We make welding equipment for small fabrication shops and sell it through dealers. Their customers want a MIG/MAG welding cobot on a cart: wheel it to the job, set the arm on the steel, show it the seam by hand, weld.

1. Six-axis arm, 5 kg payload at the tool flange (ISO 9409-1-50-4-M6), with at least 750 mm reach from its base axis to that flange.
2. Two people lift the arm, complete with torch and foot, onto the work: 35 kg at most. It must hold on bare steel plate of 12 mm or more without drilling, also in a power cut.
3. 350 A at 60% duty, from 380 V three-phase, 14.4 kW, on a 32 A socket.
4. Wire of 0.8 to 1.2 mm on 5 kg spools (ISO 544 S200), changed without tools. The torch lead has a European central connector. One person can take the wire feeder off without tools and carry it to the job: 22 kg at most with wire.
5. Ready for use, with leads hung up and arm parked, the cart passes a 900 mm doorway, and is at most 1.9 m long and 1.3 m high. At most 185 kg without gas.
6. It carries two 10 litre gas cylinders, 140 mm in diameter, 600 N together.
7. Spatter and grinding dust are everywhere. No wiring may lie open on the arm's links. Welding current must not return through the arm or an earth wire.
8. After the stop button, the arm is still, held and without drive power within 0.5 s.
9. Dealers replace any joint, board or cable with hand tools.
10. 200 carts a year, at a works cost near €15,000.

We have lathes, mills, presses, sheet-metal and welding shops, printers and a paint line. Foundries, forges, moulders, extruders, platers, board assemblers and drive suppliers are within a day's drive.

**Design reasoning**

### What 5 kg asks of each joint

The worst pose is the arm stretched out level. Upper arm, forearm and wrist put the flange 345 + 395 + 116 = 856 mm from the shoulder axis J2. The load gives 5 × 9.81 × 0.856 = 42 N·m there. I estimate the moving links at 13 kg, centred 0.44 m out, which adds 56 N·m. J2 must hold 98 N·m.

A 400 W motor of 1.3 N·m through a 101:1 reducer at 70% efficiency gives 92 N·m, too little. At 121:1 it gives 110 N·m, and 225°/s still needs only 4,540 rpm. J2 gets 121:1. J1 has a vertical axis and carries no weight on level plate, so it keeps 101:1.

The elbow, J3, needs about 44 N·m (25 from the load, 19 from the links) and has 64. J4 carries the load at up to √(118² + 116²) = 165 mm from its axis: 8.1 N·m, plus about 2 for the wrist, against 28. At J5 the load's lever is 116 mm: 5.7 N·m, plus about 1 for the wrist, against 14. J6 also has 14, and even 5 kg at the torch's 179 mm would ask only 8.8.

### Gears that a 1 mm wire can live with

Planetary gearboxes are cheaper. But 3 arcminutes of play at 860 mm is 0.75 mm at the torch, almost the width of the wire. Strain wave reducers with a built-in crossed-roller bearing have practically no play, and are hollow. A complete bought arm would probably take over half of the cost aim, so we build our own joints from bought reducers, frameless motors, brakes and encoders.

All six joints are one design of cartridge in four sizes. A turned 6061 housing holds stator, front bearing and seal seat in one chucking, so that they run true to each other. A second encoder reads the output itself: 19 bits are 0.01 mm at 864 mm.

### Links cast in sand, covers moulded

Six die-casting tools at some €30,000 each would add €300 a cart over three years. Milling from solid turns most of each block into chips. Sand-cast A356 with 5 mm walls suits 200 sets a year. A link's axes lie in the mould's parting plane, and only mouths and cover seats are milled.

An opening in each moving link gives a straight way to the screws that hold it on the joint before. It also weakens the link in torsion. In the long upper arm a cast plate, 4 mm thick in the middle, closes the trough under the cover into a box again.

Most covers are PC-ABS from aluminium tools without slides. The forearm cover and drag grip have undercuts, and are sintered in PA12. Foam under each cover keeps dust out.

### Holding on to the plate

Clamps need an edge within reach, and electromagnets let go in a power cut. Three switchable permanent magnets of 3 kN each need neither, and three feet don't rock. They stand on a Ø290 circle. In the weakest direction the arm tips over two of them and one holds, 217 mm away: 3,000 × 0.217 = 650 N·m, against J2's peak of 217. J1's peak of 204 N·m also twists the foot: holding it takes a friction of 204 / (9,000 × 0.145) = 0.16, about all that steel on steel gives. So J1's drive and brake need a lower torque limit, or the magnets a wider circle. On the cart they need thick steel too, so a 10 mm keeper lies under the 4 mm deck.

### Stacking the cart

The arm could stand on top of the welder. Its torch lead arches more than 830 mm above whatever it stands on, so with the welder's top at 637 mm it would pass 1.4 m, over the 1.3 m limit. It stands on the front deck instead, 143 mm above the floor. The feeder beside the welder would add 250 mm to a cart that is 767 mm wide with its leads; that misses the doorway. So it rides above, on a beam.

The frame is laser-cut, bent and welded S235 with two 40 × 40 × 2 rails, which needs no dedicated tools. With 100 kg between casters and rear wheels, 900 mm apart, and jolts of three times weight, the rails see 2,940 × 900 / 4 / 7,340 = 90 MPa. The gas cylinders stand side by side in a rear tray, almost over the axle.

The beam's front end must bear someone who leans on the handlebars. The welder's 1.5 mm top could give way under it, and that person would fall. So the beam ends in an arch with two welded legs of 26 × 6 mm, which pass the welder's sides and stand on the deck. With 1,000 N from that person and 186 N from the feeder all on one leg, it bears 1,186 N; 524 mm long, it buckles at π² × 210,000 × 468 / 524² = 3,530 N. The arch's screws in the welder's top only take the push on the bars.

Six wheels don't all touch an uneven floor, and front casters alone may hang free. So all four casters have brakes: the weight lies ahead of the rear axle, and at least one of them always stands on the floor.

### Keeping 350 A on its own path

The arc takes 350 × 31.5 V = 11 kW, which leaves 3.4 kW of the supply for losses and the robot. Welding leads are 50 mm²: 271 A effective at 60% duty, or 5.4 A/mm². A thermal switch on each heat sink ends the arc at 85 °C.

The torch sits in a phenolic sleeve, and the magnets are screwed to the foot plate through phenolic pads and glass-epoxy bushes. The feeder holds no mains, so it has no earth wire to burn. The work clamp parks on a plate on insulators.

### Leads through six turning joints

Three leads, +48 V, 0 V and a six-core bus, are 5.6 mm across together and run through a Ø10 tube in each of the first five joints. Each is gripped at the board that it leaves and again in the next link. Only the slack between twists, never a plug. Through J6 only the bus goes on, with two turns of slack in the grip. The torch lead stays outside, in conduit: wire slides badly round tight bends.

### Teaching and stopping

A six-axis force sensor in the drag grip, with an enable button, lets the welder lead the torch. The stop button calls the motors to a halt at once, closes the brakes at 0.3 s and cuts drive power at 0.4 s, in hardware. J2's 2 N·m brake holds 2 × 121 = 242 N·m, before friction.

### Feeder and wire

Two star knobs hold the feeder from below. The spool hangs in line with inlet, rolls and torch socket. One wing screw frees half its hood, and the spool nut turns by hand.

### Assembly and service

Each cartridge is built, run in and zeroed on the bench. The arm then grows from the base: cartridge in, next link on, screws tightened through the open cover; then harness, covers and tool. A dealer works backwards the same way. Code rings are held with a removable compound and have puller holes. Welder, controller and feeder are bench-built units too.

### Check against the brief

- Payload 5 kg at the flange face: not shown yet. J2 bears 98 of 110 N·m before the torch lead tied to the arm; that lead and the links must be weighed. The flange has ISO's 50 mm circle and four M6. A load centred more than about 150 mm beyond the flange overloads J5.
- Reach: met, 864 mm. On the cart, welder and feeder limit the arm's movements.
- Arm for two people: met by estimate, 30.5 kg with torch, foot and magnets. Grip on 12 mm plate: open for J1's twist, and to be tested; scale and paint weaken it. Guard against a poor hold: missed. A poorly held arm could topple onto someone, so before release each magnet must get a grip sensor, insulated so that no welding current reaches the arm through it, that keeps the motors off until the magnet holds. The model doesn't have it yet. Still to be worked out are the sensor and its seat at the poles, the reading below which a magnet counts as loose, from pull tests on thin, scaled and painted plate, and the way of its leads to the safety relay.
- 350 A at 60%, 14.4 kW: to be tested for heat. At a power factor of 0.88 the supply draws 25 A, within the socket.
- Spool and feeder without tools: met. The torch socket is European, but wire and tip are drawn for 1.0 mm only; tips, rolls and liners for 0.8 and 1.2 must be chosen. Feeder mass: 19 kg by estimate, met.
- Size: met, at 767 wide, 1,707 long and 1,171 mm high, with leads and parked torch.
- Mass: met by estimate, 167 of 185 kg; the first cart must be weighed.
- Cylinders: met; the tray is 484 × 159 mm inside, and with all of cart and cylinders on the Ø20 axle, tripled for jolts, it sees 3,357 × 30 / 785 = 128 MPa of 235. The mains plug, its lead and the gas hose are stowed there too, and must move when both are aboard.
- Wiring and stray current: met by layout; insulation to be tested. Dust and spatter: the arm's covers are sealed, but welder and controller take in air through open slots; they need filters, and a heat test with them.
- Stop: the sequence ends at 0.4 s; that J2 halts before its brake closes is to be tested.
- Hand-tool service: met, with a puller for the code rings and crimping pliers for the harness, whose plugs are made up after threading.
- Cost: not costed; quotes must show whether €15,000 holds. Sand castings, one cartridge design, tools without slides and bent sheet serve it.

Weak spots: the handlebars are only 770 mm high and must rise unless users accept that, and they and the arch need a test with someone leaning on the bars. The arm's leads have little more than 1 m of slack in their coil. That may not reach the work: dealers have yet to say how far it lies from the cart, and the leads must be made to suit.

design.py (build123d, millimetres) builds the pieces and their assembly, and ends with product, the parts list, where each made piece names the folder of its shop programs. Its other words: bodies: what moves as one, the first standing still; joins: how the copies of a body hold; joints: a tree, each at 0 in the pose drawn; couples: gears, screws, belts and cables; cables: drawn only; order: each copy with the way it comes from, and how far; show: about six seconds of the product at work; carries: the load of its use; yearly: how many are made in a year; spec: the ratings, loads, sizes and flows of such a product; drives: what moves each axis; tools: tool points with their payload. Part 1 of 5:

FILE: design.py
"""Portable six-axis MIG/MAG welding cobot on a cart."""
import math
from collections import defaultdict, namedtuple
from functools import cache

from build123d import *


# ---- Arm: axes and links
DECK_Z = 143
MAGNET_H, PAD_T, FOOT_T = 42, 1, 12
FOOT_Z = DECK_Z + MAGNET_H + PAD_T + FOOT_T
ARM_X, ARM_Y = -10, 138
BOX_TURN = 30  # the connector box points between two magnets
J1_SEAM, J2_HEIGHT = 188, 272  # above the foot plate
UPPER_ARM, FOREARM, WRIST_OFFSET, FLANGE_FACE = 345, 395, 118, 116
J2_SEAM, J3_SEAM, J4_SEAM, J5_SEAM, J6_SEAM = 125, 100, 177, 68, 96  # from the axis before
SEAM_GAP, RING_H = 0.5, 18
RING_D = {25: 128, 17: 96, 14: 82}
UPPER_ARM_LEAN, FOREARM_RISE, FLANGE_TILT = 42, 21, 8
WALL, COVER_WALL, MOULD_DRAFT = 5, 3, math.tan(math.radians(1))

# Skins. A row is a section: its point on the outer contour, its point on the inner contour, and half its height.
# A link's input axis and output axis lie in its XY plane, which is also the parting of its mould.
SKINS = {
    "Shoulder": [(-89, -63, -89, 63, 63), (-76, -63, -82, 63, 63), (-25, -68, -76, 64, 67), (64, -70, -72, 68, 69), (104, -28, -70, 72, 70),
                 (100, 45, -69, 82, 70), (72, 98, -69, 104, 69), (69, 130, -69, 130, 69)],
    "Upper arm": [(-69, 120, 69, 120, 69), (-69, 142, 69, 128, 69), (-69, 204, 72, 134, 68), (-38, 238, 80, 137, 66), (55, 233, 100, 139, 57),
                  (150, 236, 160, 142, 48), (235, 243, 228, 144, 46), (335, 252, 272, 142, 50), (389, 244, 287, 136, 53), (401, 176, 291, 124, 54),
                  (399, 118, 291, 110, 54), (399, 95, 291, 95, 54)],
    "Elbow": [(-105, -54, -105, 54, 54), (-80, -54, -88, 54, 54), (-35, -54, -70, 54, 54), (24, -55, -56, 56, 53), (55, -24, -51, 62, 52),
              (53, 40, -49, 80, 51), (47, 115, -47, 124, 47), (47, 164, -47, 164, 47)],
    "Forearm": [(-223, -47, -223, 47, 47), (-190, -47, -190, 47, 47), (-130, -44, -130, 42, 44), (-55, -44, -66, 40, 43), (16, -45, -46, 41, 43),
                (44, -18, -41, 46, 42), (41, 30, -40, 55, 41), (40, 58, -40, 64, 40), (40, 73, -40, 73, 40)],
    "Wrist": [(-55, -40, -55, 40, 40), (-42, -40, -49, 40, 40), (-18, -41, -44, 40, 41), (21, -42, -41, 41, 41), (42, -21, -40, 43, 41),
              (41, 22, -40, 50, 41), (40, 58, -40, 66, 40), (40, 83, -40, 83, 40)],
}
# A cover is cut from its link's skin by a plane through (x, y) that faces the angle; start, end and its screws are measured along that plane.
Cover = namedtuple("Cover", "link x y angle start end screws")
COVERS = {
    "Shoulder cover": Cover("Shoulder", 3, -3, -45, -130, 150, (-68, -22, 58)),
    "Upper arm cover": Cover("Upper arm", 0, 196, 90, -165, 90, (-148, -50, 36)),
    "Upper arm cap": Cover("Upper arm", 345, 218, 90, -75, 45, (-18, 30)),
    "Elbow cover": Cover("Elbow", 9, 29, -24, -120, 120, (-52, 36, 83)),
    "Forearm cover": Cover("Forearm", 36, 29, -76, -150, 25, (-134, -74, -26)),
    "Wrist cover": Cover("Wrist", 4, -4, -45, -75, 75, (-5,)),
}
PLUG_AT, PLUG_D = (6, 97, 65.5), 24  # the screw that blanks the shoulder's hole for a lifting eye
CLIP_HOLES = {"Shoulder": (((0, 113, 70), 0), ((-25, 113, 65), -22)), "Wrist": (((-45, 0, 40), 0),)}  # M3, beside the J2 and J5 seams, for a lead clip: mouth, and the lean that sets it square to the skin
BOSS_D, BOSS_DEPTH, BOSS_INSET, COVER_FLOOR = 9, 12, 6.5, 3.2
POCKET_LAND, POCKET_NOTCH, RIM_LANDS = 1, 4, {"Elbow cover": 0.7}  # where a screw's pocket or a rim would run out to a feather edge
GATE_FLATS = {"Upper arm cover": 0.5, "Upper arm cap": 0.6, "Wrist cover": 0.35}  # how deep a sloping rim is flattened where its gate is cut off
GASKET_T, GASKET_GAP = 1.2, 0.8  # foam under each cover and the connector lid, free and squeezed
# Lugs, cast inside a cover's rim and faced with it, carry the harness clips and the wrist's fuse: place along the plane, and side.
CLIP_LUGS = {"Shoulder cover": (-38, -1), "Upper arm cover": (-128, 1), "Elbow cover": (-28, -1), "Forearm cover": (-114, -1), "Wrist cover": (-17, 1)}
FUSE_LUGS, LUG_INSET, LUG_NOSE = {"Elbow cover": (10, -1)}, 9, 3.5
CLIP_BORE, CLIP_W, CLIP_T, CLIP_REACH = 5.4, 8, 1.2, 8  # the three leads are 5.6 across together
FUSE_L, FUSE_W, FUSE_H = 26, 10, 18
BOX_PLATE_T, BOX_PLATE_DROP, BOX_PLATE_LAP, BOX_PLATE_OPENING = 4, 6, 35, 128  # in the upper arm: its middle under the cover's seat, its run past the step, the way to J2's screws
STEP_PAD_L, STEP_PAD_LAP, STEP_PAD_SPAN = 35, 15, 66  # inside the corners of the upper arm cap's step: length, run past the step, room between the two
STIFFENER_FILLET = 3  # where the plate and the pads meet the wall

BASE_FOOT_R, BASE_WAIST_R, BASE_TOP_R, BASE_FLANGE = 88, 73, 63.5, 10
BASE_H = J1_SEAM - RING_H
BASE_BOLTS, BASE_BOLT_R, SCOOP_D = (62, 145, 215, 298), 79, 14.5
BASE_PILOT_D, BASE_PILOT_H, BASE_PIN_R = 120, 3, 68
BOX_END, BOX_W, BOX_LOW, BOX_TOP, BOX_DRAFT, BOX_RIM, LID_T = 140, 116, 3, 167, 1.2, 12, 4
BOX_GROOVES, GROOVE_W, GROOVE_Z = (119, 126, 133), 3, 164.8
SOCKET_Z, BOX_HOLE = (110, 32), (134, 24)  # the hole is an M4 earthing point

# ---- Joint cartridges, named by their strain wave size. z = 0 is the seat in the link that carries them
Board = namedtuple("Board", "name d screw_r")
ARM_BOARD, WRIST_BOARD = Board("Driver board 76", 76, 30), Board("Driver board", 56, 22)
PLUGS = {  # angle, radius and mated height; with no height a plug lies flat and faces the rim
    ARM_BOARD: {"power in": (122, 31, 20), "power out": (238, 31, 20), "bus in": (60, 20, 10), "bus out": (330, 20, 10), "motor": (180, 28.3, 20), "brake": (275, 17, 6.5)},
    WRIST_BOARD: {"power in": (135, 22.7, 0), "power out": (225, 22.7, 0), "bus in": (60, 15, 10), "bus out": (330, 15, 10), "motor": (180, 19.6, 17.6), "brake": (230, 12, 6.5)},
}
Size = namedtuple("Size", "name d circle screw count out_d out_circle case_h height stator stator_h rotor housing shaft bearing brake brake_h web lead board")
S25 = Size(25, 110, 102, 4, 12, 85, 77, 24, 34, 85, 26, 50, 93, 25, 37, 68, 16, 7, 6, ARM_BOARD)
S20 = Size(20, 90, 84, 3, 12, 70, 62, 16, 26, 70, 22, 42, 77, 25, 37, 68, 16, 5, 6, ARM_BOARD)
S17 = Size(17, 80, 74, 3, 8, 60, 54, 16, 25, 60, 16, 35, 67, 20, 32, 52, 10, 5, 5, WRIST_BOARD)
S14 = Size(14, 70, 64, 3, 8, 50, 44, 16, 23, 50, 14, 30, 57, 20, 32, 52, 10, 5, 5, WRIST_BOARD)
SIZES = (S25, S20, S17, S14)
Rating = namedtuple("Rating", "watts torque gear_limit")  # the motor's watts and N m, and the reducer's highest average torque
RATINGS = {25: Rating(400, 1.3, 140), 20: Rating(300, 0.95, 64), 17: Rating(130, 0.4, 51), 14: Rating(80, 0.2, 14)}
BRAKES = {25: ("68", 2), 20: ("68 light", 0.9), 17: ("52", 0.3), 14: ("52", 0.3)}  # type and N m: through the reducer, about the joint's peak torque, but for J4 less than half of it
GEAR_EFFICIENCY = 0.7
FLANGE_T, COLLAR, SPOT_FACE = 4, 13, 1.5
PILOT_PLAY, SPIGOT_PLAY, JOURNAL_GRIP, HUB_GRIP, RUBBER_GRIP, LIP_GRIP = 0.12, 0.05, 0.01, 0.06, 0.25, 0.8  # on the diameter; the journals are k5
LOCATING_PLAY, REDUCER_PILOT, BRAKE_PILOT = 0.02, 2, 1.5  # H7/g6: the reducer on the motor housing, the brake in the cap, the encoder on the brake
CLOCKING_PLAY = 0.2  # round the dowel in the reducer's case: the spigot centres it, and the dowel only brings its bolt holes in line
BEARING_W, STATOR_SEAT, WINDING_H, WINDING_ROOM, CAP_SPIGOT, CAP_T = 7, -8, 3, 1, 10, 12
WAVES, WAVE_STRIP, WAVE_WASHER_GAP, WAVE_WASHER_H = 4, {37: 0.4, 32: 0.3}, 1.5, 2.3  # fitted and free: 96 N on a 6805, 68 N on a 6804
SHAFT_BORE, TAIL_D, FLAT, GLUE_GAP = 15, 19, 0.6, 0.04
NOSE_D, NOSE_STEP, NOSE_SEAL_D, NOSE_SEAL_W, OUTPUT_BOSS_D, OUTPUT_BOSS_H = 17, 1.5, 23, 3, 28, 6
TUBE_D, TUBE_BORE, TUBE_SEAT, TUBE_BEARING_D, TUBE_BEARING_W = 13, 10, 12, 18, 4
ENCODER_H, ENCODER_HUB_D, ENCODER_HUB_END, ENCODER_SINK, ENCODER_SCREWS = 10, 21, 13, 6, (0, 120, 240)
ENCODER_RING_D, ENCODER_RING_T, ENCODER_RING_GAP, ENCODER_HEADER = 30, 3.5, 0.5, (305, 20)  # the header's angle and radius
PULLER_R = 12  # two M2 holes in a code ring's face, inside its track
POST_D, POST_H, BOARD_T, BOARD_HOLE, BOARD_SCREWS = 6, 4, 1.6, 11, (20, 100, 260)  # the parts under a board are 2.7 high at most
HEAT_PAD, HEAT_PAD_T, HEAT_PAD_GAP = (-25, -13.5, -18, 18), 1.2, 1  # under the large board's bridge: x and y from and to, free and squeezed
LEAD_ANGLE, HARNESS_D, CLAMP_D, CLAMP_H = 180, 2.6, 14, 3
LANE_R, LANES = 2.4, (195, 285, 60)  # where +48 V, 0 V and the bus lie in the cable tube
RING_SCREW = 240  # the angle of a red ring's set screw

# ---- Tool. z = 0 is the flange face, z points away from the wrist, x toward the torch.
TOOL_FLANGE_D, TOOL_CIRCLE, TOOL_PILOT, TOOL_PIN = 63, 50, 31.5, 6  # ISO 9409-1-50-4-M6
TOOL_PLAY = 0.08  # off the bracket's spigot, so that it goes in together with the dowel
BRACKET_T, BRACKET_HUB, BRACKET_W, BRACKET_L, BRACKET_SPIGOT = 24, 80, 40, 140, 4
TORCH_X, JAW_L, JAW_W, JAW_H, JAW_Z, JAW_GAP = 179, 24, 52, 36, 44, 0.5
RISER_L, PINCH_Y = 38, 21
SLEEVE_D, SLEEVE_COLLAR, SLEEVE_GAP, TORCH_SHANK = 34, 40, 3, 28
NECK_D, NECK_BEND_Z, NECK_BEND, NECK_R, NECK_END, NOZZLE_L = 18, 205, 30, 80, 62, 58
SENSOR_D, SENSOR_BASE, SENSOR_BOSS, SENSOR_H = 64, 10, 36, 32
GRIP_D, GRIP_NECK_D, GRIP_L, BUTTON_Z, BUTTON_D = 76, 55, 108, 73, 12

# ---- Magnetic base
MAGNET_R, MAGNET_ANGLES, MAGNET_L, MAGNET_W = 145, (60, 180, 300), 94, 44
LOBE_W, LOBE_END, MAGNET_CAP = 98, 168, (42, 54)
BUSH_D, BUSH_COLLAR, BUSH_COLLAR_T, BUSH_SINK = 7, 11, 1.5, 6.5  # with the pads, these keep welding current off the arm
# With the deck, the keeper under it gives all three magnets 14 mm of steel. Its steps (half width, y) pass the casters and the rails.
KEEPER_T, KEEPER_FRONT, KEEPER_STEPS = 10, 12, ((159, 85), (190, 130), (108, 345))
PARKING_PLATE, PARKING_SCREW, STANDOFF = (110, 70), 40, 25  # the work clamp's insulated place

# ---- Cart
DECK_W, DECK_L, DECK_CORNER, DECK_T, SKIRT = 500, 625, 88, 4, 43
DECK_HOLE_D, DECK_HOLES = 7, ((228, 36), (183, 36), (67, 86), (228, 181), (228, 467))
RAIL, RAIL_X, RAIL_Y, CHASSIS_W = 40, 130, 144, 300
UPRIGHT_Y, UPRIGHT_T, UPRIGHT_W, UPRIGHT_FOOT_W, UPRIGHT_TOP_W = 1297, 3, 272, 190, 76
UPRIGHT_WAIST_Z, UPRIGHT_SEAM_Z, UPRIGHT_SHOULDER_Z, UPRIGHT_TOP_Z, UPRIGHT_FLANGE, UPRIGHT_LOW_FLANGE = 480, 855, 898, 990, 28, 20
UPRIGHT_SLOTS = ((-116, 740, 38), (116, 740, 38), (-47, 732, 22), (47, 732, 22), (-47, 673, 24), (47, 673, 24), (0, 958, 55), (0, 880, 20))
TRAY_W, TRAY_L, TRAY_H, TRAY_T = 490, 165, 88, 3  # two 140 mm cylinders stand side by side behind the upright's flanges
CHAIN_Y, CHAIN_Z, CHAIN_HOLE = UPRIGHT_Y + 18, 700, 8
WHEEL_D, WHEEL_W, WHEEL_Y, AXLE_D = 180, 46, 1385, 20
CASTER_X, CASTER_Y, CASTER_H, CASTER_D, CASTER_TRAIL, CASTER_TURN, CASTER_PLATE, CASTER_HOLES = 201, (46, 485), 100, 75, 24, 168, (56, 72), (20, 28)
BEAM_W, BEAM_H, BEAM_Y, BEAM_Z, PLATE_T = 100, 50, 545, 708, 6  # the beam ends far enough forward for the arch's legs to pass the pendant's cradle
BAR_D, BAR_Y, BAR_Z, HOOK_D, HOOK_X, HOOK_Z = 14, 602, 728, 20, 66, 878
HOOK_Y = UPRIGHT_Y + UPRIGHT_T + HOOK_D / 2
STAND_Y, STAND_L, STAND_H = 1045, 240, 108
SHELF_L, SHELF_T, SHELF_LIP = 445, 2, 13
RISER_Y, RISER_W, RISER_H, STAR_X, STAR_D = (722, 1020), 56, 40, -92, 32  # an ear on each riser takes a star knob from below
SHELF_Z = BEAM_Z + BEAM_H + RISER_H + SHELF_T

# ---- Cases: width, length, height, and where their front and floor lie
Case = namedtuple("Case", "w l h y z")
SHEET, LIP, BUFFER_H, BEZEL_T, BEZEL_POST = 1.5, 20, 6, 12, 19
WELDER = Case(CHASSIS_W, 518, 488, 512, DECK_Z + BUFFER_H)
FEEDER = Case(250, 240, 286, 610, SHELF_Z)
WELDER_TOP = WELDER.z + WELDER.h
CONTROLLER = Case(260, 300, 60, 700, WELDER_TOP + PLATE_T)
CONTROLLER_FOOT, CONTROLLER_FEET = (294, 20), (75, 200)
PANEL_WINDOW, GRILLE_WINDOW = (303, 468), (8, 285)  # above the welder's floor
DISPLAYS = ((-54, 422, 90, 32), (33, 424, 68, 32))
KNOBS = [(x, 351) for x in (-92, -26, 40)]
KEYS = [(-114, z) for z in (397, 416, 435)] + [(x, z) for x in (92, 120) for z in (330, 368, 406)]
LAMP_D, LAMPS = 3, [(x, z) for x in (85, 113) for z in (346, 382, 390, 421, 429, 437, 445)]
KEY, KNOB_SHAFT, KNOB_FLAT, ISOLATOR_SHAFT = 12, 6, 1.5, 6
ISOLATOR_AT, ISOLATOR_PLATE, OUTLETS = (95, 247), 66, ((-45, 38), (30, 38), (103, 38))
GRILLE_W, GRILLE_H, GRILLE_Z, GRILLE_PITCH, GRILLE_LOUVRE = 258, 126, 78, 15, (230, 10, 6)
LOUVRE, LOUVRE_COLUMNS, LOUVRE_Z, LOUVRE_PITCH, LOUVRE_ROWS = (88, 6, 3.5), (92, 210), 104, 10, 14
FAN, FAN_Z = 172, 160
BREAKER_X, BREAKER_Z, BREAKER_NOSE = -70, 410, (54, 45)  # three DIN modules
WELD_CONTROLLER, WELD_CONTROLLER_AT, CURRENT_SENSOR_AT = (56, 150, 45), (-10, 279), (22.5, 150, 60)  # on the rear pan, and round the centre tap's lead
SINK_BACK, CUT_OUT_D, CUT_OUT_H, CUT_OUT_Z = 12, 16, 10, 175  # a heat sink's back plate, and the thermal switch on it above the power modules
TRANSFORMER = (296, 120, 150)
WIRE_X, WIRE_Z, INLET_D, LINER_D = -78, 869, 12, 8  # spool, inlet, rolls and torch socket lie in one plane
EURO_HOLE, EURO_SHROUD, EURO_NECK_D, EURO_NECK, EURO_SCREW = 40, 12, 20, 36, 33  # the torch socket behind its flange
# The handle's grip lies across, its axis 35 behind the case's rear edge, and over the feeder's centre of mass
HANDLE_X, HANDLE_Y, HANDLE_GRIP_D, HANDLE_GRIP_L = 15, 885, 24, 150  # x and y of the grip's inner end. The grip runs on as far as the bend
HANDLE_PLATE, HANDLE_PLATE_Z, HANDLE_SCREW, HANDLE_R, HANDLE_FOOT = (110, 60), 1048, (42, 20), 36, 90
SPOOL_Y, SPOOL_Z, HOOD_R, HOOD_W, HOOD_TURN = 1083, 1010, 138, 124, -26
CREST_R, CREST_TOP, CREST_W = 95, 168, 24
SPOOL_BRACKET_T, WING_Y, WING_EDGE, WING_WINDOW = 3, 1000, ((126, 872), (78, 1033)), (78, 870, 56, 64)  # the bracket's wing: (x, z) on its edge; its window
DOOR_X, DOOR_GAP, HINGE_Y, HINGE_L, HINGE_LEAF, HINGE_T, HINGE_D = -67, 1, (40, 200), 36, 20, 2.5, 7
PARTITION_X, PARTITION_Z, PARTITION_L, PARTITION_FLANGE, PARTITION_SCREW_X, PARTITION_SCREWS = -47, 902, 196, 36, -73, (916, 1064)
SPOOL_D, SPOOL_W, SPOOL_BORE, SPOOL_PIN_R, SPOOL_HUB_D = 200, 55, 50.5, 44.5, 50  # ISO 544 S200
CRADLE_W, CRADLE_H, CRADLE_DEPTH, CRADLE_T, CRADLE_LEAN, CRADLE_Y, CRADLE_Z = 244, 236, 52, 2, 15, 582, 388
BRACE_SPAN, BRACE_W, BRACE_T, BRACE_TAB, BRACE_V = 172, 30, 3, 24, 217
PENDANT_T, PENDANT_X, PENDANT_V, SCREEN, SCREEN_ROOM = 45, 16, 62, (122, 162), 1.5
PENDANT_BOOT = (-82, -20, 25)  # the tip of its lead's boot
LIP_HOLE_D, LIP_HOLES = 4, (48, 138, 228)  # in the cradle's lips
NECK_THREAD, MAINS_THREAD = 20, 25  # sockets and glands: M20 x 1.5, and M25 x 1.5 for the mains lead
DINSE_HOLE, DINSE_KEY, DINSE_COLLAR, DINSE_SHELL = 30, 4, 38, 6  # the keyed cut-out and the insulators of a 35-50 socket


# ---- Shapes that many pieces share
def polar(r, degrees, z=0):
    return Vector(r * math.cos(math.radians(degrees)), r * math.sin(math.radians(degrees)), z)


def blend(rows, u):
    """The row at u (0 to 1) of the cubic B-spline whose control points are the rows."""
    spans = len(rows) - 3
    knots = [0] * 3 + list(range(spans + 1)) + [spans] * 3
    t = u * spans
    k = min(max(int(t), 0), spans - 1)
    points = list(rows[k:k + 4])
    for level in (1, 2, 3):
        for j in range(3, level - 1, -1):
            share = (t - knots[k + j]) / (knots[k + j + 4 - level] - knots[k + j])
            points[j] = [a + share * (b - a) for a, b in zip(points[j - 1], points[j])]
    return points[3]


def contour(rows, u, wall=0):
    """Outer point, inner point and half height of a skin at u, set in by wall."""
    row, before, after = (blend(rows, v) for v in (u, u - 0.001, u + 0.001))
    outer, inner = Vector(*row[:2]), Vector(*row[2:4])
    points = []
    for i, point, other in ((0, outer, inner), (2, inner, outer)):
        normal = Vector(before[i + 1] - after[i + 1], after[i] - before[i]).normalized()
        points.append(point + normal * math.copysign(wall, normal.dot(other - point)))
    return *points, row[4] - wall


def flow(rows, wall=0, count=25):
    """A smooth link, lofted through elliptical sections; with wall, the room inside it."""
    sections = []
    for k in range(count):
        outer, inner, high = contour(rows, k / (count - 1), wall)
        middle, across, up = (outer + inner) / 2, (inner - outer) / 2, Vector(0, 0, high)
        halves = []
        for side in (1, -1):
            rim = [middle + (across * math.cos(i * math.pi / 8) + up * math.sin(i * math.pi / 8)) * side for i in range(9)]
            halves.append(Edge.make_spline(rim, [up * (side * math.pi / 8), up * (-side * math.pi / 8)], parameters=list(range(9)), scale=False))
        sections.append(halves)
    sides = [Shell.make_loft([Wire([halves[side]]) for halves in sections]).face() for side in (0, 1)]
    return Solid(Shell([*sides, Face(Wire(sections[0])), Face(Wire(sections[-1]))])).fix()


def outline(points):
    """A polygon of (x, y) or (x, y, corner radius)."""
    with BuildSketch() as sketch:
        Polygon(*[p[:2] for p in points], align=None)
        for x, y, r in (p for p in points if len(p) == 3):
            fillet(sketch.vertices().sort_by_distance((x, y, 0))[0], r)
    return sketch.sketch


def slab(sketch, z0, z1):
    return Solid.extrude(Pos(0, 0, z0) * sketch.face(), (0, 0, z1 - z0))


def chamfered(profile):
    """A turned profile of (r, z) or (r, z, chamfer), with its chamfers drawn out."""
    points = []
    for k, (r, z, *size) in enumerate(profile):
        for other in (profile[k - 1], profile[(k + 1) % len(profile)]) if size else ():
            share = size[0] / math.dist((r, z), other[:2])
            points.append((r + (other[0] - r) * share, z + (other[1] - z) * share))
        points += [] if size else [(r, z)]
    return points


def turned(profile):
    return Solid.revolve(Face(Wire.make_polygon([(r, 0, z) for r, z in chamfered(profile)])), 360, Axis.Z)


def ring(bore, d, z0, z1):
    return turned([(bore / 2, z0), (d / 2, z0), (d / 2, z1), (bore / 2, z1)])


def rod(d, length, at=(0, 0, 0), way=(0, 0, 1)):
    return Solid.make_cylinder(d / 2, length, Plane(at, z_dir=way))


def block(x0, x1, y0, y1, z0, z1):
    return Solid.make_box(x1 - x0, y1 - y0, z1 - z0, Plane(origin=(x0, y0, z0)))


def hexagon(flats, z0, z1):
    return slab(outline([tuple(polar(flats / math.sqrt(3), 60 * k))[:2] for k in range(6)]), z0, z1)


def rounded(w, h, r, x=0, y=0):
    return outline([(x + i * w / 2, y + j * h / 2, r) for i, j in ((-1, -1), (1, -1), (1, 1), (-1, 1))])


def flange(a, b, t, *legs):
    """A flange on the edge a to b of a sheet that lies on z = 0, left of that edge. A leg is (angle, straight length); the inner radius is t."""
    a, b = Vector(*a), Vector(*b)
    ahead, up, at, sides = (b - a).normalized().cross(Vector(0, 0, 1)), Vector(0, 0, 1), a + Vector(0, 0, t / 2), ([], [])
    ends = [Edge.make_line(a, a + up * t)]
    for angle, straight in legs:
        way, turn = math.copysign(1, angle), math.radians(abs(angle))
        centre = at + up * (way * 1.5 * t)
        spokes = [ahead * math.sin(turn * k / 2) - up * (way * math.cos(turn * k / 2)) for k in range(3)]
        ahead, up = ahead * math.cos(turn) + up * (way * math.sin(turn)), spokes[2] * -way
        for edges, r in zip(sides, (1.5 * t + way * t / 2, 1.5 * t - way * t / 2)):
            arc = [centre + spoke * r for spoke in spokes]
            edges += [Edge.make_three_point_arc(*arc), Edge.make_line(arc[2], arc[2] + ahead * straight)]
        at = centre + spokes[2] * (1.5 * t) + ahead * straight
    ends.append(Edge.make_line(at - up * (t / 2), at + up * (t / 2)))
    return Solid.extrude(Face(Wire(ends + sides[0] + sides[1])), b - a)


def pan(w, l, t, heights, inset=0):
    """The floor and the flanges of a pan of those outside sizes, about the origin. heights: at -y, +x, +y and -x; 0 for none."""
    margin = [2 * t * bool(h) for h in heights]
    x0, x1, y0, y1 = -w / 2 + margin[3], w / 2 - margin[1], -l / 2 + margin[0], l / 2 - margin[2]
    corners = [Vector(x0, y0), Vector(x1, y0), Vector(x1, y1), Vector(x0, y1)]
    solids = [block(x0, x1, y0, y1, 0, t)]
    for k, height in enumerate(heights):
        a, b = corners[k], corners[(k + 1) % 4]
        step = (b - a).normalized() * inset
        solids += [flange(a + step, b - step, t, (90, height - 2 * t))] if height else []
    return solids


def louvres(size, spots):
    """What louvres (length, width, height), open toward -y, take from a sheet on z = 0, and the hoods that they raise."""
    l, w, h = size

    def wedge(z):
        foot = [(-l / 2, -w / 2, z), (l / 2, -w / 2, z), (l / 2, w / 2, z), (-l / 2, w / 2, z)]
        left, right = (h - l / 2, -w / 2, z + h), (l / 2 - h, -w / 2, z + h)
        sides = (foot, [foot[0], foot[1], right, left], [foot[3], foot[2], right, left], [foot[0], foot[3], left], [foot[1], foot[2], right])
        return Solid(Shell([Face(Wire.make_polygon(side)) for side in sides])).fix()

    hood = wedge(SHEET).fuse(block(-l / 2, l / 2, -w / 2, w / 2, 0, SHEET)).cut(wedge(0)).solid()
    return [block(x - l / 2, x + l / 2, y - w / 2, y + w / 2, 0, SHEET) for x, y in spots], [Pos(x, y) * hood for x, y in spots]


# ---- Holes. Each screw of the layout below enters its holes here, for every piece that it passes, in that piece's own coordinates.
Bore = namedtuple("Bore", "kind at way d depth")  # kind: drill, flat, sink; ream and thread go through, dowel and tap are blind
BORES = defaultdict(list)
PITCH = {2: 0.4, 2.5: 0.45, 3: 0.5, 4: 0.7, 5: 0.8, 6: 1, 8: 1.25, 12: 0.75, 20: 1.5, 25: 1.5, 50: 2}
CLEARANCE = {2.5: 2.9, 3: 3.4, 4: 4.5, 4.2: 4.8, 5: 5.5, 6: 6.6, 8: 9}
COUNTERBORE = {2.5: 5, 3: 6.2, 4: 8, 5: 9.5, 6: 11, 8: SCOOP_D}
TAPPING_PILOT, DRILL_POINT = 3.3, 118


def drilled_depth(bore):
    return bore.depth + 2.5 * PITCH[bore.d]


def bore_solid(bore, draft=0):
    r, depth = bore.d / 2, bore.depth
    if bore.kind in ("tap", "dowel"):
        core, deep = r - (PITCH[bore.d] / 2 if bore.kind == "tap" else 0.1), drilled_depth(bore)
        profile = [(r, -0.5), (r, depth), (core, depth), (core, deep), (0, deep + core / math.tan(math.radians(DRILL_POINT / 2))), (0, -0.5)]
    elif bore.kind == "sink":
        profile = [(r + 1, -1), (0, r), (0, -1)]
    else:
        end = depth + (0 if bore.kind == "flat" else 0.6)
        mouth, far = (r + end * draft, r) if bore.kind == "flat" else (r, r + end * draft)
        profile = [(mouth, -0.6), (far, end), (0, end), (0, -0.6)]
    return Plane(bore.at, z_dir=bore.way).location * turned(profile)


def holes(piece, draft=0):
    return [bore_solid(bore, draft) for bore in BORES[piece]]


# ---- Joint cartridge
Levels = namedtuple("Levels", "case_top seam out_face link_face wave cap rear brake motor_ring output_ring board")


def levels(s):
    """Heights in a cartridge: reducer case, seam, output, next link, wave generator, cap's front, brake's seat and rear, each encoder ring's front, board."""
    cap = STATOR_SEAT - s.stator_h - 2
    rear = cap - CAP_T + BRAKE_PILOT
    brake = rear - s.brake_h
    return Levels(FLANGE_T + s.case_h, 2 * FLANGE_T + s.case_h, FLANGE_T + s.height, 2 * FLANGE_T + s.height, FLANGE_T + s.height - 10,
                  cap, rear, brake, brake - ENCODER_RING_GAP, brake - 2 * ENCODER_RING_GAP - ENCODER_RING_T, brake - ENCODER_H - POST_H)


def cup_d(s):
    return round(s.name * 2.54)  # a strain wave gear's size is its pitch diameter in tenths of an inch


def lead_r(s):
    return (s.brake + s.lead) / 2 - 7.5


def board_notch_r(s):
    return (s.board.d - s.lead + 1) / 2


def lead_notch(s, z0, z1):
    """Open to the rim, so that brake and encoder come off past the motor's leads."""
    return Rot(0, 0, LEAD_ANGLE) * rod(s.lead, z1 - z0, (lead_r(s), 0, z0)).fuse(block(lead_r(s), s.brake, -s.lead / 2, s.lead / 2, z0, z1))


def d_bore(d, z0, z1):
    """A bore with a flat toward +x."""
    return rod(d, z1 - z0, (0, 0, z0)).cut(block(d / 2 - FLAT + GLUE_GAP / 2, d, -d, d, z0, z1))


def housing_profile(s):
    """Its spigot centres the reducer. The stator stops with its iron on a shoulder, and its winding stands clear."""
    end, seal, seat = levels(s).cap - CAP_SPIGOT, s.shaft + 7, (s.bearing + LOCATING_PLAY) / 2  # the outer ring is bonded: warm aluminium would let go of a press fit
    front, spigot, iron, floor = FLANGE_T + REDUCER_PILOT, (s.out_d - LOCATING_PLAY) / 2, STATOR_SEAT - WINDING_H, STATOR_SEAT + WINDING_ROOM
    return [(seal / 2, front, 0.3), (spigot, front, 0.3), (spigot, FLANGE_T), (s.d / 2, FLANGE_T, 0.3), (s.d / 2, 0, 0.5), (s.housing / 2, 0), (s.housing / 2, end, 0.5), (s.stator / 2, end, 0.5),
            (s.stator / 2, iron), (s.stator / 2 - 1, iron), (s.stator / 2 - 1, floor), (seat, floor, 0.5), (seat, 0), (seal / 2, 0)]


@cache
def make_motor_housing(s):
    with BuildPart() as part:
        add(turned(housing_profile(s)))
        add(holes(f"Motor housing {s.name}"), mode=Mode.SUBTRACT)
    return part.part


def cap_profile(s):
    """The bearing's outer ring is bonded once the wave washer has set its preload, and so takes the wave generator's thrust. The recess centres the brake."""
    z, spigot = levels(s), (s.stator - SPIGOT_PLAY) / 2
    floor, seat, back = z.cap - BEARING_W - WAVE_WASHER_GAP, (s.bearing + LOCATING_PLAY) / 2, z.cap - CAP_T
    return [(seat, z.cap, 0.5), (spigot, z.cap, 0.5), (spigot, z.cap - CAP_SPIGOT), (s.housing / 2, z.cap - CAP_SPIGOT), (s.housing / 2, back, 0.5),
            (s.brake / 2, back, 0.3), (s.brake / 2, z.rear), (s.shaft / 2 + 2, z.rear, 0.3), (s.shaft / 2 + 2, floor), (seat, floor)]


@cache
def make_rear_cap(s):
    with BuildPart() as part:
        add(turned(cap_profile(s)))
        add(holes(f"Rear cap {s.name}"), mode=Mode.SUBTRACT)
    return part.part


def shaft_profile(s):
    z, r, nose = levels(s), (s.shaft + JOURNAL_GRIP) / 2, s.shaft / 2 - 0.5
    front, step, tail, seat = z.link_face - 0.5, z.out_face - NOSE_STEP, z.motor_ring - ENCODER_RING_T, s.shaft / 2 + 1.5
    return [(SHAFT_BORE / 2, front, 0.3), (NOSE_D / 2, front, 0.4), (NOSE_D / 2, step), (nose, step, 0.4), (nose, z.wave), (r, z.wave, 0.3), (r, -BEARING_W), (seat, -BEARING_W), (seat, STATOR_SEAT),
            (seat + 1.5, STATOR_SEAT), (seat + 1.5, STATOR_SEAT - 2), (seat, STATOR_SEAT - 2), (seat, z.cap, 0.4), (r, z.cap), (r, z.rear, 0.3),
            (TAIL_D / 2, z.rear), (TAIL_D / 2, tail, 0.4), (SHAFT_BORE / 2, tail, 0.3)]


def shaft_flats(s):
    """The flats that drive the wave generator, and the brake and the motor's encoder ring: (x, z from, z to)."""
    z = levels(s)
    return [(s.shaft / 2 - 0.5 - FLAT, z.wave, z.out_face), (TAIL_D / 2 - FLAT, z.output_ring, z.rear)]


@cache
def make_rotor_shaft(s):
    with BuildPart() as part:
        add(turned(shaft_profile(s)))
        add([block(x, s.shaft, -s.shaft, s.shaft, z0, z1) for x, z0, z1 in shaft_flats(s)], mode=Mode.SUBTRACT)
    return part.part


def output_profile(s):
    """Its boss holds the cable tube, and under it the seal that keeps the reducer's grease out of the rotor shaft."""
    z, r, seal, boss = levels(s), (TUBE_SEAT + GLUE_GAP) / 2, NOSE_SEAL_D / 2, OUTPUT_BOSS_D / 2
    top = z.link_face + OUTPUT_BOSS_H
    return [(r, top, 0.3), (boss, top, 1), (boss, z.link_face), (s.out_d / 2, z.link_face, 0.5), (s.out_d / 2, z.out_face, 0.3), (seal, z.out_face, 0.3), (seal, z.link_face), (r, z.link_face, 0.2)]


@cache
def make_output_flange(s):
    with BuildPart() as part:
        add(turned(output_profile(s)))
        add(holes(f"Output flange {s.name}"), mode=Mode.SUBTRACT)
    return part.part


def tube_profile(s):
    """A seat and a shoulder at each end: for the output flange, and for the output's encoder ring and the bearing behind it."""
    z, bore, seat, rear_seat = levels(s), TUBE_BORE / 2, TUBE_SEAT / 2, (TUBE_SEAT - JOURNAL_GRIP) / 2
    front, rear = z.link_face + OUTPUT_BOSS_H, z.brake - ENCODER_HUB_END
    return [(bore, front, 0.4), (seat, front, 0.3), (seat, z.link_face), (TUBE_D / 2, z.link_face), (TUBE_D / 2, z.output_ring), (rear_seat, z.output_ring), (rear_seat, rear, 0.3), (bore, rear, 0.4)]


@cache
def make_cable_tube(s):
    with BuildPart() as part:
        add(turned(tube_profile(s)))
    return part.part


def red_ring_profile(s):
    top, r, bore = levels(s).seam, RING_D[s.name] / 2, s.d / 2 + 0.05
    return [(bore, top, 0.3), (r, top, 0.6), (r, top - RING_H, 0.6), (bore, top - RING_H, 0.5)]


@cache
def make_red_ring(s):
    with BuildPart() as part:
        add(turned(red_ring_profile(s)))
        add(holes(f"Red ring {s.name}"), mode=Mode.SUBTRACT)
    return part.part


def roller_ridge(s, play):
    """The V of the crossed-roller race, from below upward."""
    r, z = s.out_d / 2 + play, FLANGE_T + s.case_h / 2 - 0.5
    return [(r, z - 3), (r + 3, z), (r, z + 3)]


@cache
def make_flexspline(s):
    z, cup, race, brim = levels(s), cup_d(s) / 2, s.out_d / 2 + 0.05, FLANGE_T + REDUCER_PILOT + 0.3
    with BuildPart() as part:
        add(turned([(cup - 0.8, brim), (s.out_d / 2, brim), (s.out_d / 2, FLANGE_T, 0.3), (s.d / 2, FLANGE_T, 0.3), (s.d / 2, z.case_top, 0.3), (s.out_d / 2 + 3, z.case_top), (s.out_d / 2 + 3, z.case_top - 3),
                    (race, z.case_top - 3), *roller_ridge(s, 0.05)[::-1], (race, brim + 0.8), (cup, brim + 0.8), (cup, z.out_face - 1), (cup - 0.8, z.out_face - 1)]))
        add(holes(f"Flexspline {s.name}"), mode=Mode.SUBTRACT)
    return part.part


@cache
def make_circular_spline(s):
    z, teeth, low = levels(s), cup_d(s) / 2 + 0.1, FLANGE_T + REDUCER_PILOT + 2
    with BuildPart() as part:
        add(turned([(teeth + 1, low), (s.out_d / 2, low), *roller_ridge(s, 0), (s.out_d / 2, z.out_face, 0.3), (teeth, z.out_face), (teeth, z.wave), (teeth + 1, z.wave)]))
        add(holes(f"Circular spline {s.name}"), mode=Mode.SUBTRACT)
    return part.part


@cache
def make_wave_generator(s):
    z, d = levels(s), cup_d(s) - 1.7
    with BuildPart() as part:
        add(rod(d, 8, (0, 0, z.wave)))
        add(ring(d - 7, d - 3, z.wave + 7, z.wave + 8), mode=Mode.SUBTRACT)
        add(d_bore(s.shaft - 1 + LOCATING_PLAY, z.wave, z.wave + 8), mode=Mode.SUBTRACT)
    return part.part


@cache
def make_ring(bore, d, z0, z1):
    """Bushes, bearing rings, washers and magnet rings."""
    with BuildPart() as part:
        add(ring(bore, d, z0, z1))
    return part.part


@cache
def make_shaft_seal(shaft):
    """Its lip stands clear of the bearing's inner ring, which lies against z = 0."""
    r, lip, case = shaft / 2, (shaft - LIP_GRIP) / 2, (shaft + 7 + RUBBER_GRIP) / 2
    with BuildPart() as part:
        add(turned([(r + 2.3, 0), (case, 0), (case, FLANGE_T), (r + 1, FLANGE_T), (lip, 3), (lip, 2), (r + 2.3, 0.8)]))
    return part.part


@cache
def make_nose_seal():
    r, lip, case = NOSE_D / 2, (NOSE_D - LIP_GRIP) / 2, (NOSE_SEAL_D + RUBBER_GRIP) / 2
    with BuildPart() as part:
        add(turned([(r + 1, 0), (case, 0), (case, NOSE_SEAL_W), (r + 1, NOSE_SEAL_W), (lip, 1.8), (lip, 1)]))
    return part.part


@cache
def make_wave_washer(bearing):
    """At its free height."""
    t, half, faces = WAVE_STRIP[bearing], 180 / WAVES, []
    swing = (WAVE_WASHER_H - t) / 2
    corners = [(bearing / 2 - 3, 0), (bearing / 2 - 0.2, 0), (bearing / 2 - 0.2, -t), (bearing / 2 - 3, -t)]
    for start in (half * k for k in range(2 * WAVES)):
        angles = [start + half * k / 4 for k in range(5)]
        rims = [Edge.make_spline([polar(r, a, z - swing * (1 - math.cos(math.radians(WAVES * a)))) for a in angles], [polar(1, start + 90), polar(1, start + half + 90)]) for r, z in corners]
        faces += [Face.make_surface_from_curves(rims[k - 1], rims[k]) for k in range(4)]
    with BuildPart() as part:
        add(Solid(Shell(faces)).fix())
    return part.part


@cache
def make_stator(s):
    top, low, iron, bore, head = STATOR_SEAT, STATOR_SEAT - s.stator_h, (s.stator - GLUE_GAP) / 2, s.rotor / 2 + 0.5, WINDING_H
    with BuildPart() as part:
        add(turned([(bore + 1.5, top), (iron - 2, top), (iron - 2, top - head), (iron, top - head), (iron, low + head), (iron - 2, low + head), (iron - 2, low), (bore + 1.5, low),
                    (bore + 1.5, low + head), (bore, low + head), (bore, top - head), (bore + 1.5, top - head)]))
    return part.part


def make_magnet_rotor(s):
    return make_ring(s.shaft + 3 + GLUE_GAP, s.rotor, STATOR_SEAT - s.stator_h + 2, STATOR_SEAT - 2)


def make_output_seal(s):
    return make_ring(s.out_d - LIP_GRIP, s.out_d + 6, levels(s).case_top - 3, levels(s).case_top)


@cache
def make_brake(s):
    """Spring-applied brake, from its mounting face down: plate, room for the disc, armature and coil, and a spigot for the encoder."""
    r, h, hub, disc = (s.brake - LOCATING_PLAY) / 2, s.brake_h, TAIL_D / 2 + 3.5, s.brake / 2 - 8
    with BuildPart() as part:
        add(turned([(hub, 0), (r, 0, 0.3), (r, BRAKE_PILOT - h), (r - BRAKE_PILOT, BRAKE_PILOT - h), (r - BRAKE_PILOT, -h, 0.3), (hub, -h), (hub, -4.1), (disc, -4.1), (disc, -1.9), (hub, -1.9)]))
        add([lead_notch(s, -h, 0), *holes(f"Brake {BRAKES[s.name][0]}")], mode=Mode.SUBTRACT)
    return part.part


@cache
def make_brake_disc(s):
    """The disc floats on its hub, which lies between the shaft's shoulder and the motor's encoder ring; drawn as one"""
    h = s.brake_h + ENCODER_RING_GAP
    with BuildPart() as part:
        add([rod(TAIL_D + 6, h, (0, 0, -h)), rod(s.brake - 17, 2, (0, 0, -4))])
        add(d_bore(TAIL_D + GLUE_GAP, -h, 0), mode=Mode.SUBTRACT)
    return part.part


@cache
def make_encoder_ring(name, seat):
    """A steel carrier with the magnetic track, unbroken, all round its rim. The motor's ring is keyed by the shaft's flat."""
    with BuildPart() as part:
        add(rod(ENCODER_RING_D, ENCODER_RING_T, (0, 0, -ENCODER_RING_T)))
        add(d_bore(seat + LOCATING_PLAY, -ENCODER_RING_T, 0) if seat == TAIL_D else rod(seat + LOCATING_PLAY, ENCODER_RING_T, (0, 0, -ENCODER_RING_T)), mode=Mode.SUBTRACT)
        add(holes(name), mode=Mode.SUBTRACT)
    return part.part


@cache
def make_encoder(s):
    """Aluminium body with two opposed read heads for each ring, the seat of the cable tube's bearing, and posts and a socket for the driver board. Its screws lie sunk."""
    r, lip, hub, seat = s.brake / 2, s.brake / 2 - BRAKE_PILOT, ENCODER_HUB_D / 2, (TUBE_BEARING_D + LOCATING_PLAY) / 2  # the bearing is bonded, as bridge and brake warm this body
    room, floor, shoulder = ENCODER_RING_D / 2 + 0.5, -2 * ENCODER_RING_T - 3 * ENCODER_RING_GAP, TUBE_BEARING_W - ENCODER_HUB_END
    with BuildPart() as part:
        add(turned([(room, 0), (lip, 0), (lip, BRAKE_PILOT - 0.3), (r, BRAKE_PILOT - 0.3), (r, -ENCODER_H, 0.5), (hub, -ENCODER_H), (hub, -ENCODER_HUB_END),
                    (seat, -ENCODER_HUB_END, 0.3), (seat, shoulder), (seat - 1, shoulder), (seat - 1, floor), (room, floor)]))
        add([rod(POST_D, POST_H, polar(s.board.screw_r, a, -ENCODER_H - POST_H)) for a in BOARD_SCREWS])
        if s.board is ARM_BOARD:
            add(block(*HEAT_PAD, HEAT_PAD_GAP - ENCODER_H - POST_H, -ENCODER_H))
        add(Rot(0, 0, ENCODER_HEADER[0]) * slab(rounded(5, 5, 0.5, ENCODER_HEADER[1]), -ENCODER_H, 3 - ENCODER_H), mode=Mode.SUBTRACT)
        add([lead_notch(s, -ENCODER_H, BRAKE_PILOT), *holes(f"Encoder {s.brake}")], mode=Mode.SUBTRACT)
    return part.part


@cache
def make_heat_pad():
    """At its free thickness, under the board at z = 0."""
    with BuildPart() as part:
        add(block(*HEAT_PAD, 0, HEAT_PAD_T))
    return part.part


@cache
def make_driver_board(s):
    """Seen from the rear of the cartridge, so that its angles count the other way."""
    with BuildPart() as part:
        with BuildSketch():
            Circle(s.board.d / 2)
            Circle(BOARD_HOLE / 2, mode=Mode.SUBTRACT)
            with Locations(polar(board_notch_r(s) + 5, -LEAD_ANGLE)):
                SlotCenterToCenter(10, s.lead, rotation=LEAD_ANGLE, mode=Mode.SUBTRACT)
            with Locations([polar(s.board.screw_r, -a) for a in BOARD_SCREWS]):
                Circle(1.6, mode=Mode.SUBTRACT)
        extrude(amount=BOARD_T)
    return part.part


@cache
def make_cable_clamp():
    """In the board's middle hole, with its collar on the board's face, z = 0. It grips the leads that leave, so that no twist reaches their plugs."""
    with BuildPart() as part:
        add([rod(CLAMP_D, CLAMP_H, (0, 0, -CLAMP_H)), rod(BOARD_HOLE + RUBBER_GRIP, BOARD_T)])
        add([rod(HARNESS_D - 0.1, CLAMP_H + BOARD_T, polar(LANE_R, a, -CLAMP_H)) for a in LANES], mode=Mode.SUBTRACT)
    return part.part


CLIP_EYE = Vector(0, CLIP_REACH, CLIP_BORE / 2 + CLIP_T)


@cache
def make_harness_clip():
    """A P-clip, drawn shut; the leads run along x. It grips the leads that arrive, ahead of their plugs."""
    with BuildPart() as part:
        add(slab(outline([(-CLIP_W / 2, -CLIP_W / 2, 3.5), (CLIP_W / 2, -CLIP_W / 2, 3.5), (CLIP_W / 2, CLIP_REACH), (-CLIP_W / 2, CLIP_REACH)]), 0, 2 * CLIP_T))
        add(rod(CLIP_BORE + 2 * CLIP_T, CLIP_W, CLIP_EYE - (CLIP_W / 2, 0, 0), (1, 0, 0)))
        add([rod(CLIP_BORE, CLIP_W, CLIP_EYE - (CLIP_W / 2, 0, 0), (1, 0, 0)), *holes("Harness clip")], mode=Mode.SUBTRACT)
    return part.part


@cache
def make_fuse_holder():
    """Tab, body and the cap over the blade fuse; a lead is crimped into each end."""
    middle = (CLIP_W + FUSE_W) / 2
    with BuildPart() as part:
        add(slab(outline([(-CLIP_W / 2, -CLIP_W / 2, 3.5), (CLIP_W / 2, -CLIP_W / 2, 3.5), (CLIP_W / 2, middle), (-CLIP_W / 2, middle)]), 0, 2 * CLIP_T))
        add([slab(rounded(FUSE_L, FUSE_W, 2, 0, middle), 0, FUSE_H / 2), slab(rounded(FUSE_L - 8, FUSE_W - 2, 2, 0, middle), FUSE_H / 2, FUSE_H)])
        add(holes("Wrist fuse"), mode=Mode.SUBTRACT)
    return part.part


# ---- Links
def seat_profile(joint):
    """The mouth that takes a cartridge: pilot, seat and the bore for its motor."""
    s = joint.size
    mouth, pilot, bore = levels(s).seam - RING_H * joint.ringed, (s.d + PILOT_PLAY) / 2, s.housing / 2 + 0.5
    return [(0, mouth + 8), (s.d, mouth + 8), (s.d, mouth), (pilot, mouth, 0.5), (pilot, 0), (bore, 0), (bore, -COLLAR - 0.5), (0, -COLLAR - 0.5)]


def web_bore(s):
    return s.out_circle - 2 * s.screw - 3


def web_profile(joint):
    """The mouth that sits on a cartridge's output: pilot, web, cable way and the spot face for the screw heads."""
    s, z = joint.size, levels(joint.size)
    mouth, pilot, back, spot = z.seam + SEAM_GAP, (s.out_d + PILOT_PLAY) / 2, z.link_face + s.web, s.out_circle / 2 + s.screw + 1
    return [(0, mouth - 8), (s.d, mouth - 8), (s.d, mouth), (pilot, mouth, 0.5), (pilot, z.link_face), (web_bore(s) / 2, z.link_face), (web_bore(s) / 2, back),
            (spot, back), (spot, back + 4), (0, back + 4)]


def mouths(link):
    """The joint that a link sits on and the joint that it carries, each with its place in the link."""
    k = LINKS.index(link)
    inward = LINK_PLACES[link].inverse()
    return [(JOINTS[i], inward * JOINTS[i].place) if i >= 0 else None for i in (k - 1, k)]


def cover_place(cover):
    return Plane((cover.x, cover.y, 0), x_dir=polar(1, cover.angle + 90), z_dir=polar(1, cover.angle)).location

def cover_room(cover):
    return cover_place(cover) * block(cover.start, cover.end, -100, 100, 0, 120)


def rim_height(cover, s, inset):
    """How far from the parting the rim lies at that place along the cover's plane, set in by inset."""
    point = (cover_place(cover) * Pos(s, 0, 0)).position

    def off_section(u):
        outer, inner, _ = contour(SKINS[cover.link], u, inset)
        along = min(max((point - outer).dot(inner - outer) / (inner - outer).length ** 2, 0), 1)
        return (outer + (inner - outer) * along - point).length, along

    u = min((k / 200 for k in range(201)), key=off_section)
    return round(contour(SKINS[cover.link], u, inset)[2] * math.sqrt(1 - (2 * off_section(u)[1] - 1) ** 2))


def cover_screws(cover):
    """Where the screws stand on the cover's plane: a pair just inside the rim at each station, or one where the rim closes."""
    spots = []
    for s in cover.screws:
        high = rim_height(cover, s, BOSS_INSET)
        spots += [(s, high), (s, -high)] if high > 20 else [(s, 0)]
    return spots


@cache
def lug_place(name, s, side):
    """A lug's tapped hole, in its link; y points away from the wall."""
    cover = COVERS[name]
    return cover_place(cover) * Pos(s, side * rim_height(cover, s, LUG_INSET)) * Rot(0, 0, 90 + 90 * side)


def lugs(link):
    tongue = slab(outline([(-BOSS_D / 2, -2 * LUG_INSET), (BOSS_D / 2, -2 * LUG_INSET), (BOSS_D / 2, LUG_NOSE, 3), (-BOSS_D / 2, LUG_NOSE, 3)]), -BOSS_DEPTH, 5)
    return [lug_place(name, *spot) * tongue for name, spot in (*CLIP_LUGS.items(), *FUSE_LUGS.items()) if COVERS[name].link == link]


def upper_arm_stiffeners():
    """A cast plate closes the trough under the cover into a torsion box, and the harness runs over it; it has draft for the core box. Two pads back the corners of the cap's step."""
    cover, cap, wide = COVERS["Upper arm cover"], COVERS["Upper arm cap"], BOX_PLATE_OPENING / 2 + WALL
    edge = BOX_PLATE_T / 2 + wide * MOULD_DRAFT
    half = [(-wide, edge), (0, BOX_PLATE_T / 2), (wide, edge)]
    plate = Plane.YZ.location * slab(outline([(-y, -z) for y, z in half] + half), cover.start - BOX_PLATE_LAP, 0)
    plate = plate.cut(rod(BOX_PLATE_OPENING, 4 * edge, (0, 0, -2 * edge)))
    pad = slab(rounded(STEP_PAD_L, STEP_PAD_L, 5), -BOSS_DEPTH, 3 * BOSS_DEPTH)
    pads = [cover_place(cap) * Pos(cap.end + STEP_PAD_LAP - STEP_PAD_L / 2, side * (STEP_PAD_SPAN + STEP_PAD_L) / 2) * pad for side in (-1, 1)]
    return [cover_place(cover) * Pos(0, 0, -BOX_PLATE_DROP) * plate, *pads]


@cache
def link_skin(link):
    return flow(SKINS[link])


@cache
def link_room(link, wall=WALL):
    """The cored room: the skin set in by the wall, less the collars at both mouths, the bosses for the covers, the lugs for the harness and the upper arm's stiffeners."""
    (below, below_place), (above, above_place) = mouths(link)
    back = levels(below.size).link_face + below.size.web + SPOT_FACE
    with BuildPart() as room:
        add(flow(SKINS[link], wall))
        if link == "Upper arm":
            add(upper_arm_stiffeners(), mode=Mode.SUBTRACT)
            fillet(room.edges(Select.NEW), STIFFENER_FILLET)
        add(below_place * rod(below.size.d + 26, back, (0, 0, 0)), mode=Mode.SUBTRACT)
        add(above_place * rod(above.size.d + 26, 60, (0, 0, -COLLAR)), mode=Mode.SUBTRACT)
        for cover in (c for c in COVERS.values() if c.link == link):
            add([cover_place(cover) * rod(BOSS_D, BOSS_DEPTH + 5, (s, z, -BOSS_DEPTH)) for s, z in cover_screws(cover)], mode=Mode.SUBTRACT)
            for s in (s for s, z in cover_screws(cover) if not z):  # a rib ties a single boss to the wall
                add(cover_place(cover) * block(s, s + 36, -BOSS_D / 2, BOSS_D / 2, -BOSS_DEPTH, 5), mode=Mode.SUBTRACT)
        add(lugs(link), mode=Mode.SUBTRACT)
    return room.part


def cast_recesses(link):
    return [Pos(PLUG_AT) * Solid.make_cone(PLUG_D / 2 - 1, PLUG_D / 2, 8)] if link == "Shoulder" else []


@cache
def make_link(link):
    (below, below_place), (above, above_place) = mouths(link)
    with BuildPart() as part:
        add(link_skin(link))
        add(link_room(link), mode=Mode.SUBTRACT)
        add(below_place * turned(web_profile(below)), mode=Mode.SUBTRACT)
        add(above_place * turned(seat_profile(above)), mode=Mode.SUBTRACT)
        add([cover_room(cover) for cover in COVERS.values() if cover.link == link], mode=Mode.SUBTRACT)
        add(holes(link) + cast_recesses(link), mode=Mode.SUBTRACT)
    return part.part


def rim_place(cover):
    return cover_place(cover) * Pos(0, 0, GASKET_GAP)


def clear_of_seat(cover, gap, draft):
    """What lies a gap clear of the link's seat and step, with z = 0 at the cover's rim. At the step the gap widens by the draft."""
    start, end, low, lean = cover.start + gap, cover.end - gap, gap - GASKET_GAP, 120 * draft
    return Plane.XZ.location * slab(outline([(start, low), (end, low), (end - lean, 120), (start + lean, 120)]), -100, 100)


def pocket_notches(cover, dome):
    """Where a screw's pocket runs out through a steep skin, a notch ends the thinning wall in a land."""
    rim, notches = dome.faces().sort_by(Axis.Z)[0].outer_wire(), []
    for centre in (Vector(spot) for spot in cover_screws(cover)):
        out = (rim.closest_points(centre)[0] - centre).normalized()
        floor = round(max(hit.Z for hit, _ in dome.find_intersection_points(Axis(centre + out * (COUNTERBORE[3] / 2 + POCKET_LAND), (0, 0, 1)))), 1)
        if floor > COVER_FLOOR + POCKET_LAND:
            notches.append(Plane(centre + Vector(0, 0, floor), x_dir=out, z_dir=(0, 0, 1)).location * Solid.extrude_taper(rounded(BOSS_D, POCKET_NOTCH, 0.5, BOSS_D / 2).face(), (0, 0, 40), -1))
    return notches


@cache
def cover_solids(name):
    """A cover's outside and its hollow, on its rim. Its end and its bosses have draft."""
    cover = COVERS[name]
    inward = rim_place(cover).inverse()
    with BuildPart() as outside:
        add(inward * link_skin(cover.link))
        add(clear_of_seat(cover, GASKET_GAP, MOULD_DRAFT), mode=Mode.INTERSECT)
        notches = pocket_notches(cover, outside.part)
        if name in RIM_LANDS:
            split(bisect_by=Plane.XY.offset(RIM_LANDS[name]))
            extrude(outside.faces().sort_by(Axis.Z)[0], amount=RIM_LANDS[name])
        if name in GATE_FLATS:
            split(bisect_by=Plane.XZ.offset(GATE_FLATS[name] - outside.part.bounding_box().max.Y))
        add(notches, mode=Mode.SUBTRACT)
    with BuildPart() as hollow:
        add(inward * flow(SKINS[cover.link], COVER_WALL))
        add([Pos(s, z, -1) * Solid.make_cone(BOSS_D / 2, BOSS_D / 2 + 80 * MOULD_DRAFT, 80) for s, z in cover_screws(cover)], mode=Mode.SUBTRACT)
    return outside.part, hollow.part


@cache
def make_cover(name):
    outside, hollow = cover_solids(name)
    with BuildPart() as part:
        add(outside)
        add(hollow, mode=Mode.SUBTRACT)
        add(holes(name, MOULD_DRAFT), mode=Mode.SUBTRACT)
    return part.part


@cache
def make_gasket(name):
    """The foam bead under a cover's rim, round its screws and up the link's step, at its free thickness."""
    cover = COVERS[name]
    with BuildPart() as part:
        add(rim_place(cover).inverse() * link_skin(cover.link))
        add(clear_of_seat(cover, 0, 0), mode=Mode.INTERSECT)
        add(cover_solids(name)[1], mode=Mode.SUBTRACT)
        add([clear_of_seat(cover, GASKET_T, 1.15 * MOULD_DRAFT), *holes(f"{name} gasket")], mode=Mode.SUBTRACT)
    return part.part


def base_column(inset, z0, z1):
    """The flared column, set in by inset and run on straight to z0 and z1."""
    foot, waist, top = ((r - inset, 0, z) for r, z in ((BASE_FOOT_R, 0), (BASE_WAIST_R, BASE_H / 2), (BASE_TOP_R, BASE_H)))
    rest = [top, (top[0], 0, z1), (0, 0, z1), (0, 0, z0), (foot[0], 0, z0), foot]
    return Solid.revolve(Face(Wire([Edge.make_three_point_arc(foot, waist, top), *Wire.make_polygon(rest, close=False).edges()])), 360, Axis.Z)


def box_section(inset):
    """Across the connector box, (y, z); its roof and floor have draft."""
    y, low, top = BOX_W / 2 - inset, BOX_LOW + inset, BOX_TOP - inset
    return outline([(0, low), (y, low + BOX_DRAFT, 4), (y, top - BOX_DRAFT, 4), (0, top), (-y, top - BOX_DRAFT, 4), (-y, low + BOX_DRAFT, 4)])


def box_body(inset, x0, x1):
    return Plane.YZ.location * slab(box_section(inset), x0, x1)


@cache
def base_skin(stock=4):
    with BuildPart() as part:
        add(base_column(0, -stock, BASE_H + stock))
        add(box_body(0, 10, BOX_END + stock))
    return part.part


@cache
def base_room():
    seat = J1_SEAM - levels(S25).seam
    with BuildPart() as room:
        add(base_column(WALL, -1, BASE_H + 1))
        add(box_body(WALL, 10, BOX_END - BOX_RIM))
        add(rod(2 * BASE_TOP_R + 4, 40, (0, 0, seat - COLLAR)), mode=Mode.SUBTRACT)
        add(rod(2 * BASE_FOOT_R + 4, BASE_FLANGE + 5, (0, 0, -5)), mode=Mode.SUBTRACT)
        add([rod(SCOOP_D + 2 * WALL, BASE_H, polar(BASE_BOLT_R, a)) for a in BASE_BOLTS], mode=Mode.SUBTRACT)
        add(box_body(BOX_RIM, BOX_END - BOX_RIM - 1, BOX_END + 8))
    return room.part


@cache
def make_base():
    joint, place = mouths("Base")[1]
    with BuildPart() as part:
        add(base_skin())
        add(base_room(), mode=Mode.SUBTRACT)
        add(place * turned(seat_profile(joint)), mode=Mode.SUBTRACT)
        add(turned([(0, -8), (BOX_END, -8), (BOX_END, 0), (BASE_PILOT_D / 2, 0, 0.5), (BASE_PILOT_D / 2, BASE_FLANGE + 0.5), (0, BASE_FLANGE + 0.5)]), mode=Mode.SUBTRACT)
        add(block(BOX_END, BOX_END + 10, -BOX_W, BOX_W, -10, BASE_H + 10), mode=Mode.SUBTRACT)
        add([block(x - GROOVE_W / 2, x + GROOVE_W / 2, -BOX_W, BOX_W, GROOVE_Z, BASE_H) for x in BOX_GROOVES], mode=Mode.SUBTRACT)
        add(holes("Base"), mode=Mode.SUBTRACT)
    return part.part


@cache
def make_connector_lid():
    with BuildPart() as part:
        add(slab(rounded(BOX_W, BOX_TOP - BOX_LOW - BOX_DRAFT, 4), 0, LID_T))
        add(holes("Connector lid"), mode=Mode.SUBTRACT)
    return part.part


@cache
def make_lid_gasket():
    high = BOX_TOP - BOX_LOW - 2 * BOX_DRAFT
    with BuildPart() as part:
        add(slab(rounded(BOX_W - 1, high - 1, 4), -GASKET_GAP, GASKET_T - GASKET_GAP))
        add([slab(rounded(BOX_W - 2 * BOX_RIM + 1, high - 2 * BOX_RIM + 3, 4), -GASKET_T, GASKET_T), *holes("Lid gasket")], mode=Mode.SUBTRACT)
    return part.part


@cache
def make_connector(d, length, neck, thread):
    """A round connector or gland: hexagon, coupling ring and cable nut on +z, threaded neck on -z."""
    with BuildPart() as part:
        add([rod(thread, neck, (0, 0, -neck)), hexagon(d - 4, 0, 5)])
        add(turned([(0, 5), (d / 2 - 4, 5), (d / 2 - 4, 7), (d / 2, 7, 0.8), (d / 2, length * 0.6, 0.8), (d / 2 - 4, length * 0.6), (d / 2 - 4, length * 0.7), (0, length * 0.7)]))
        add(hexagon(d - 7, length * 0.7, length))
    return part.part
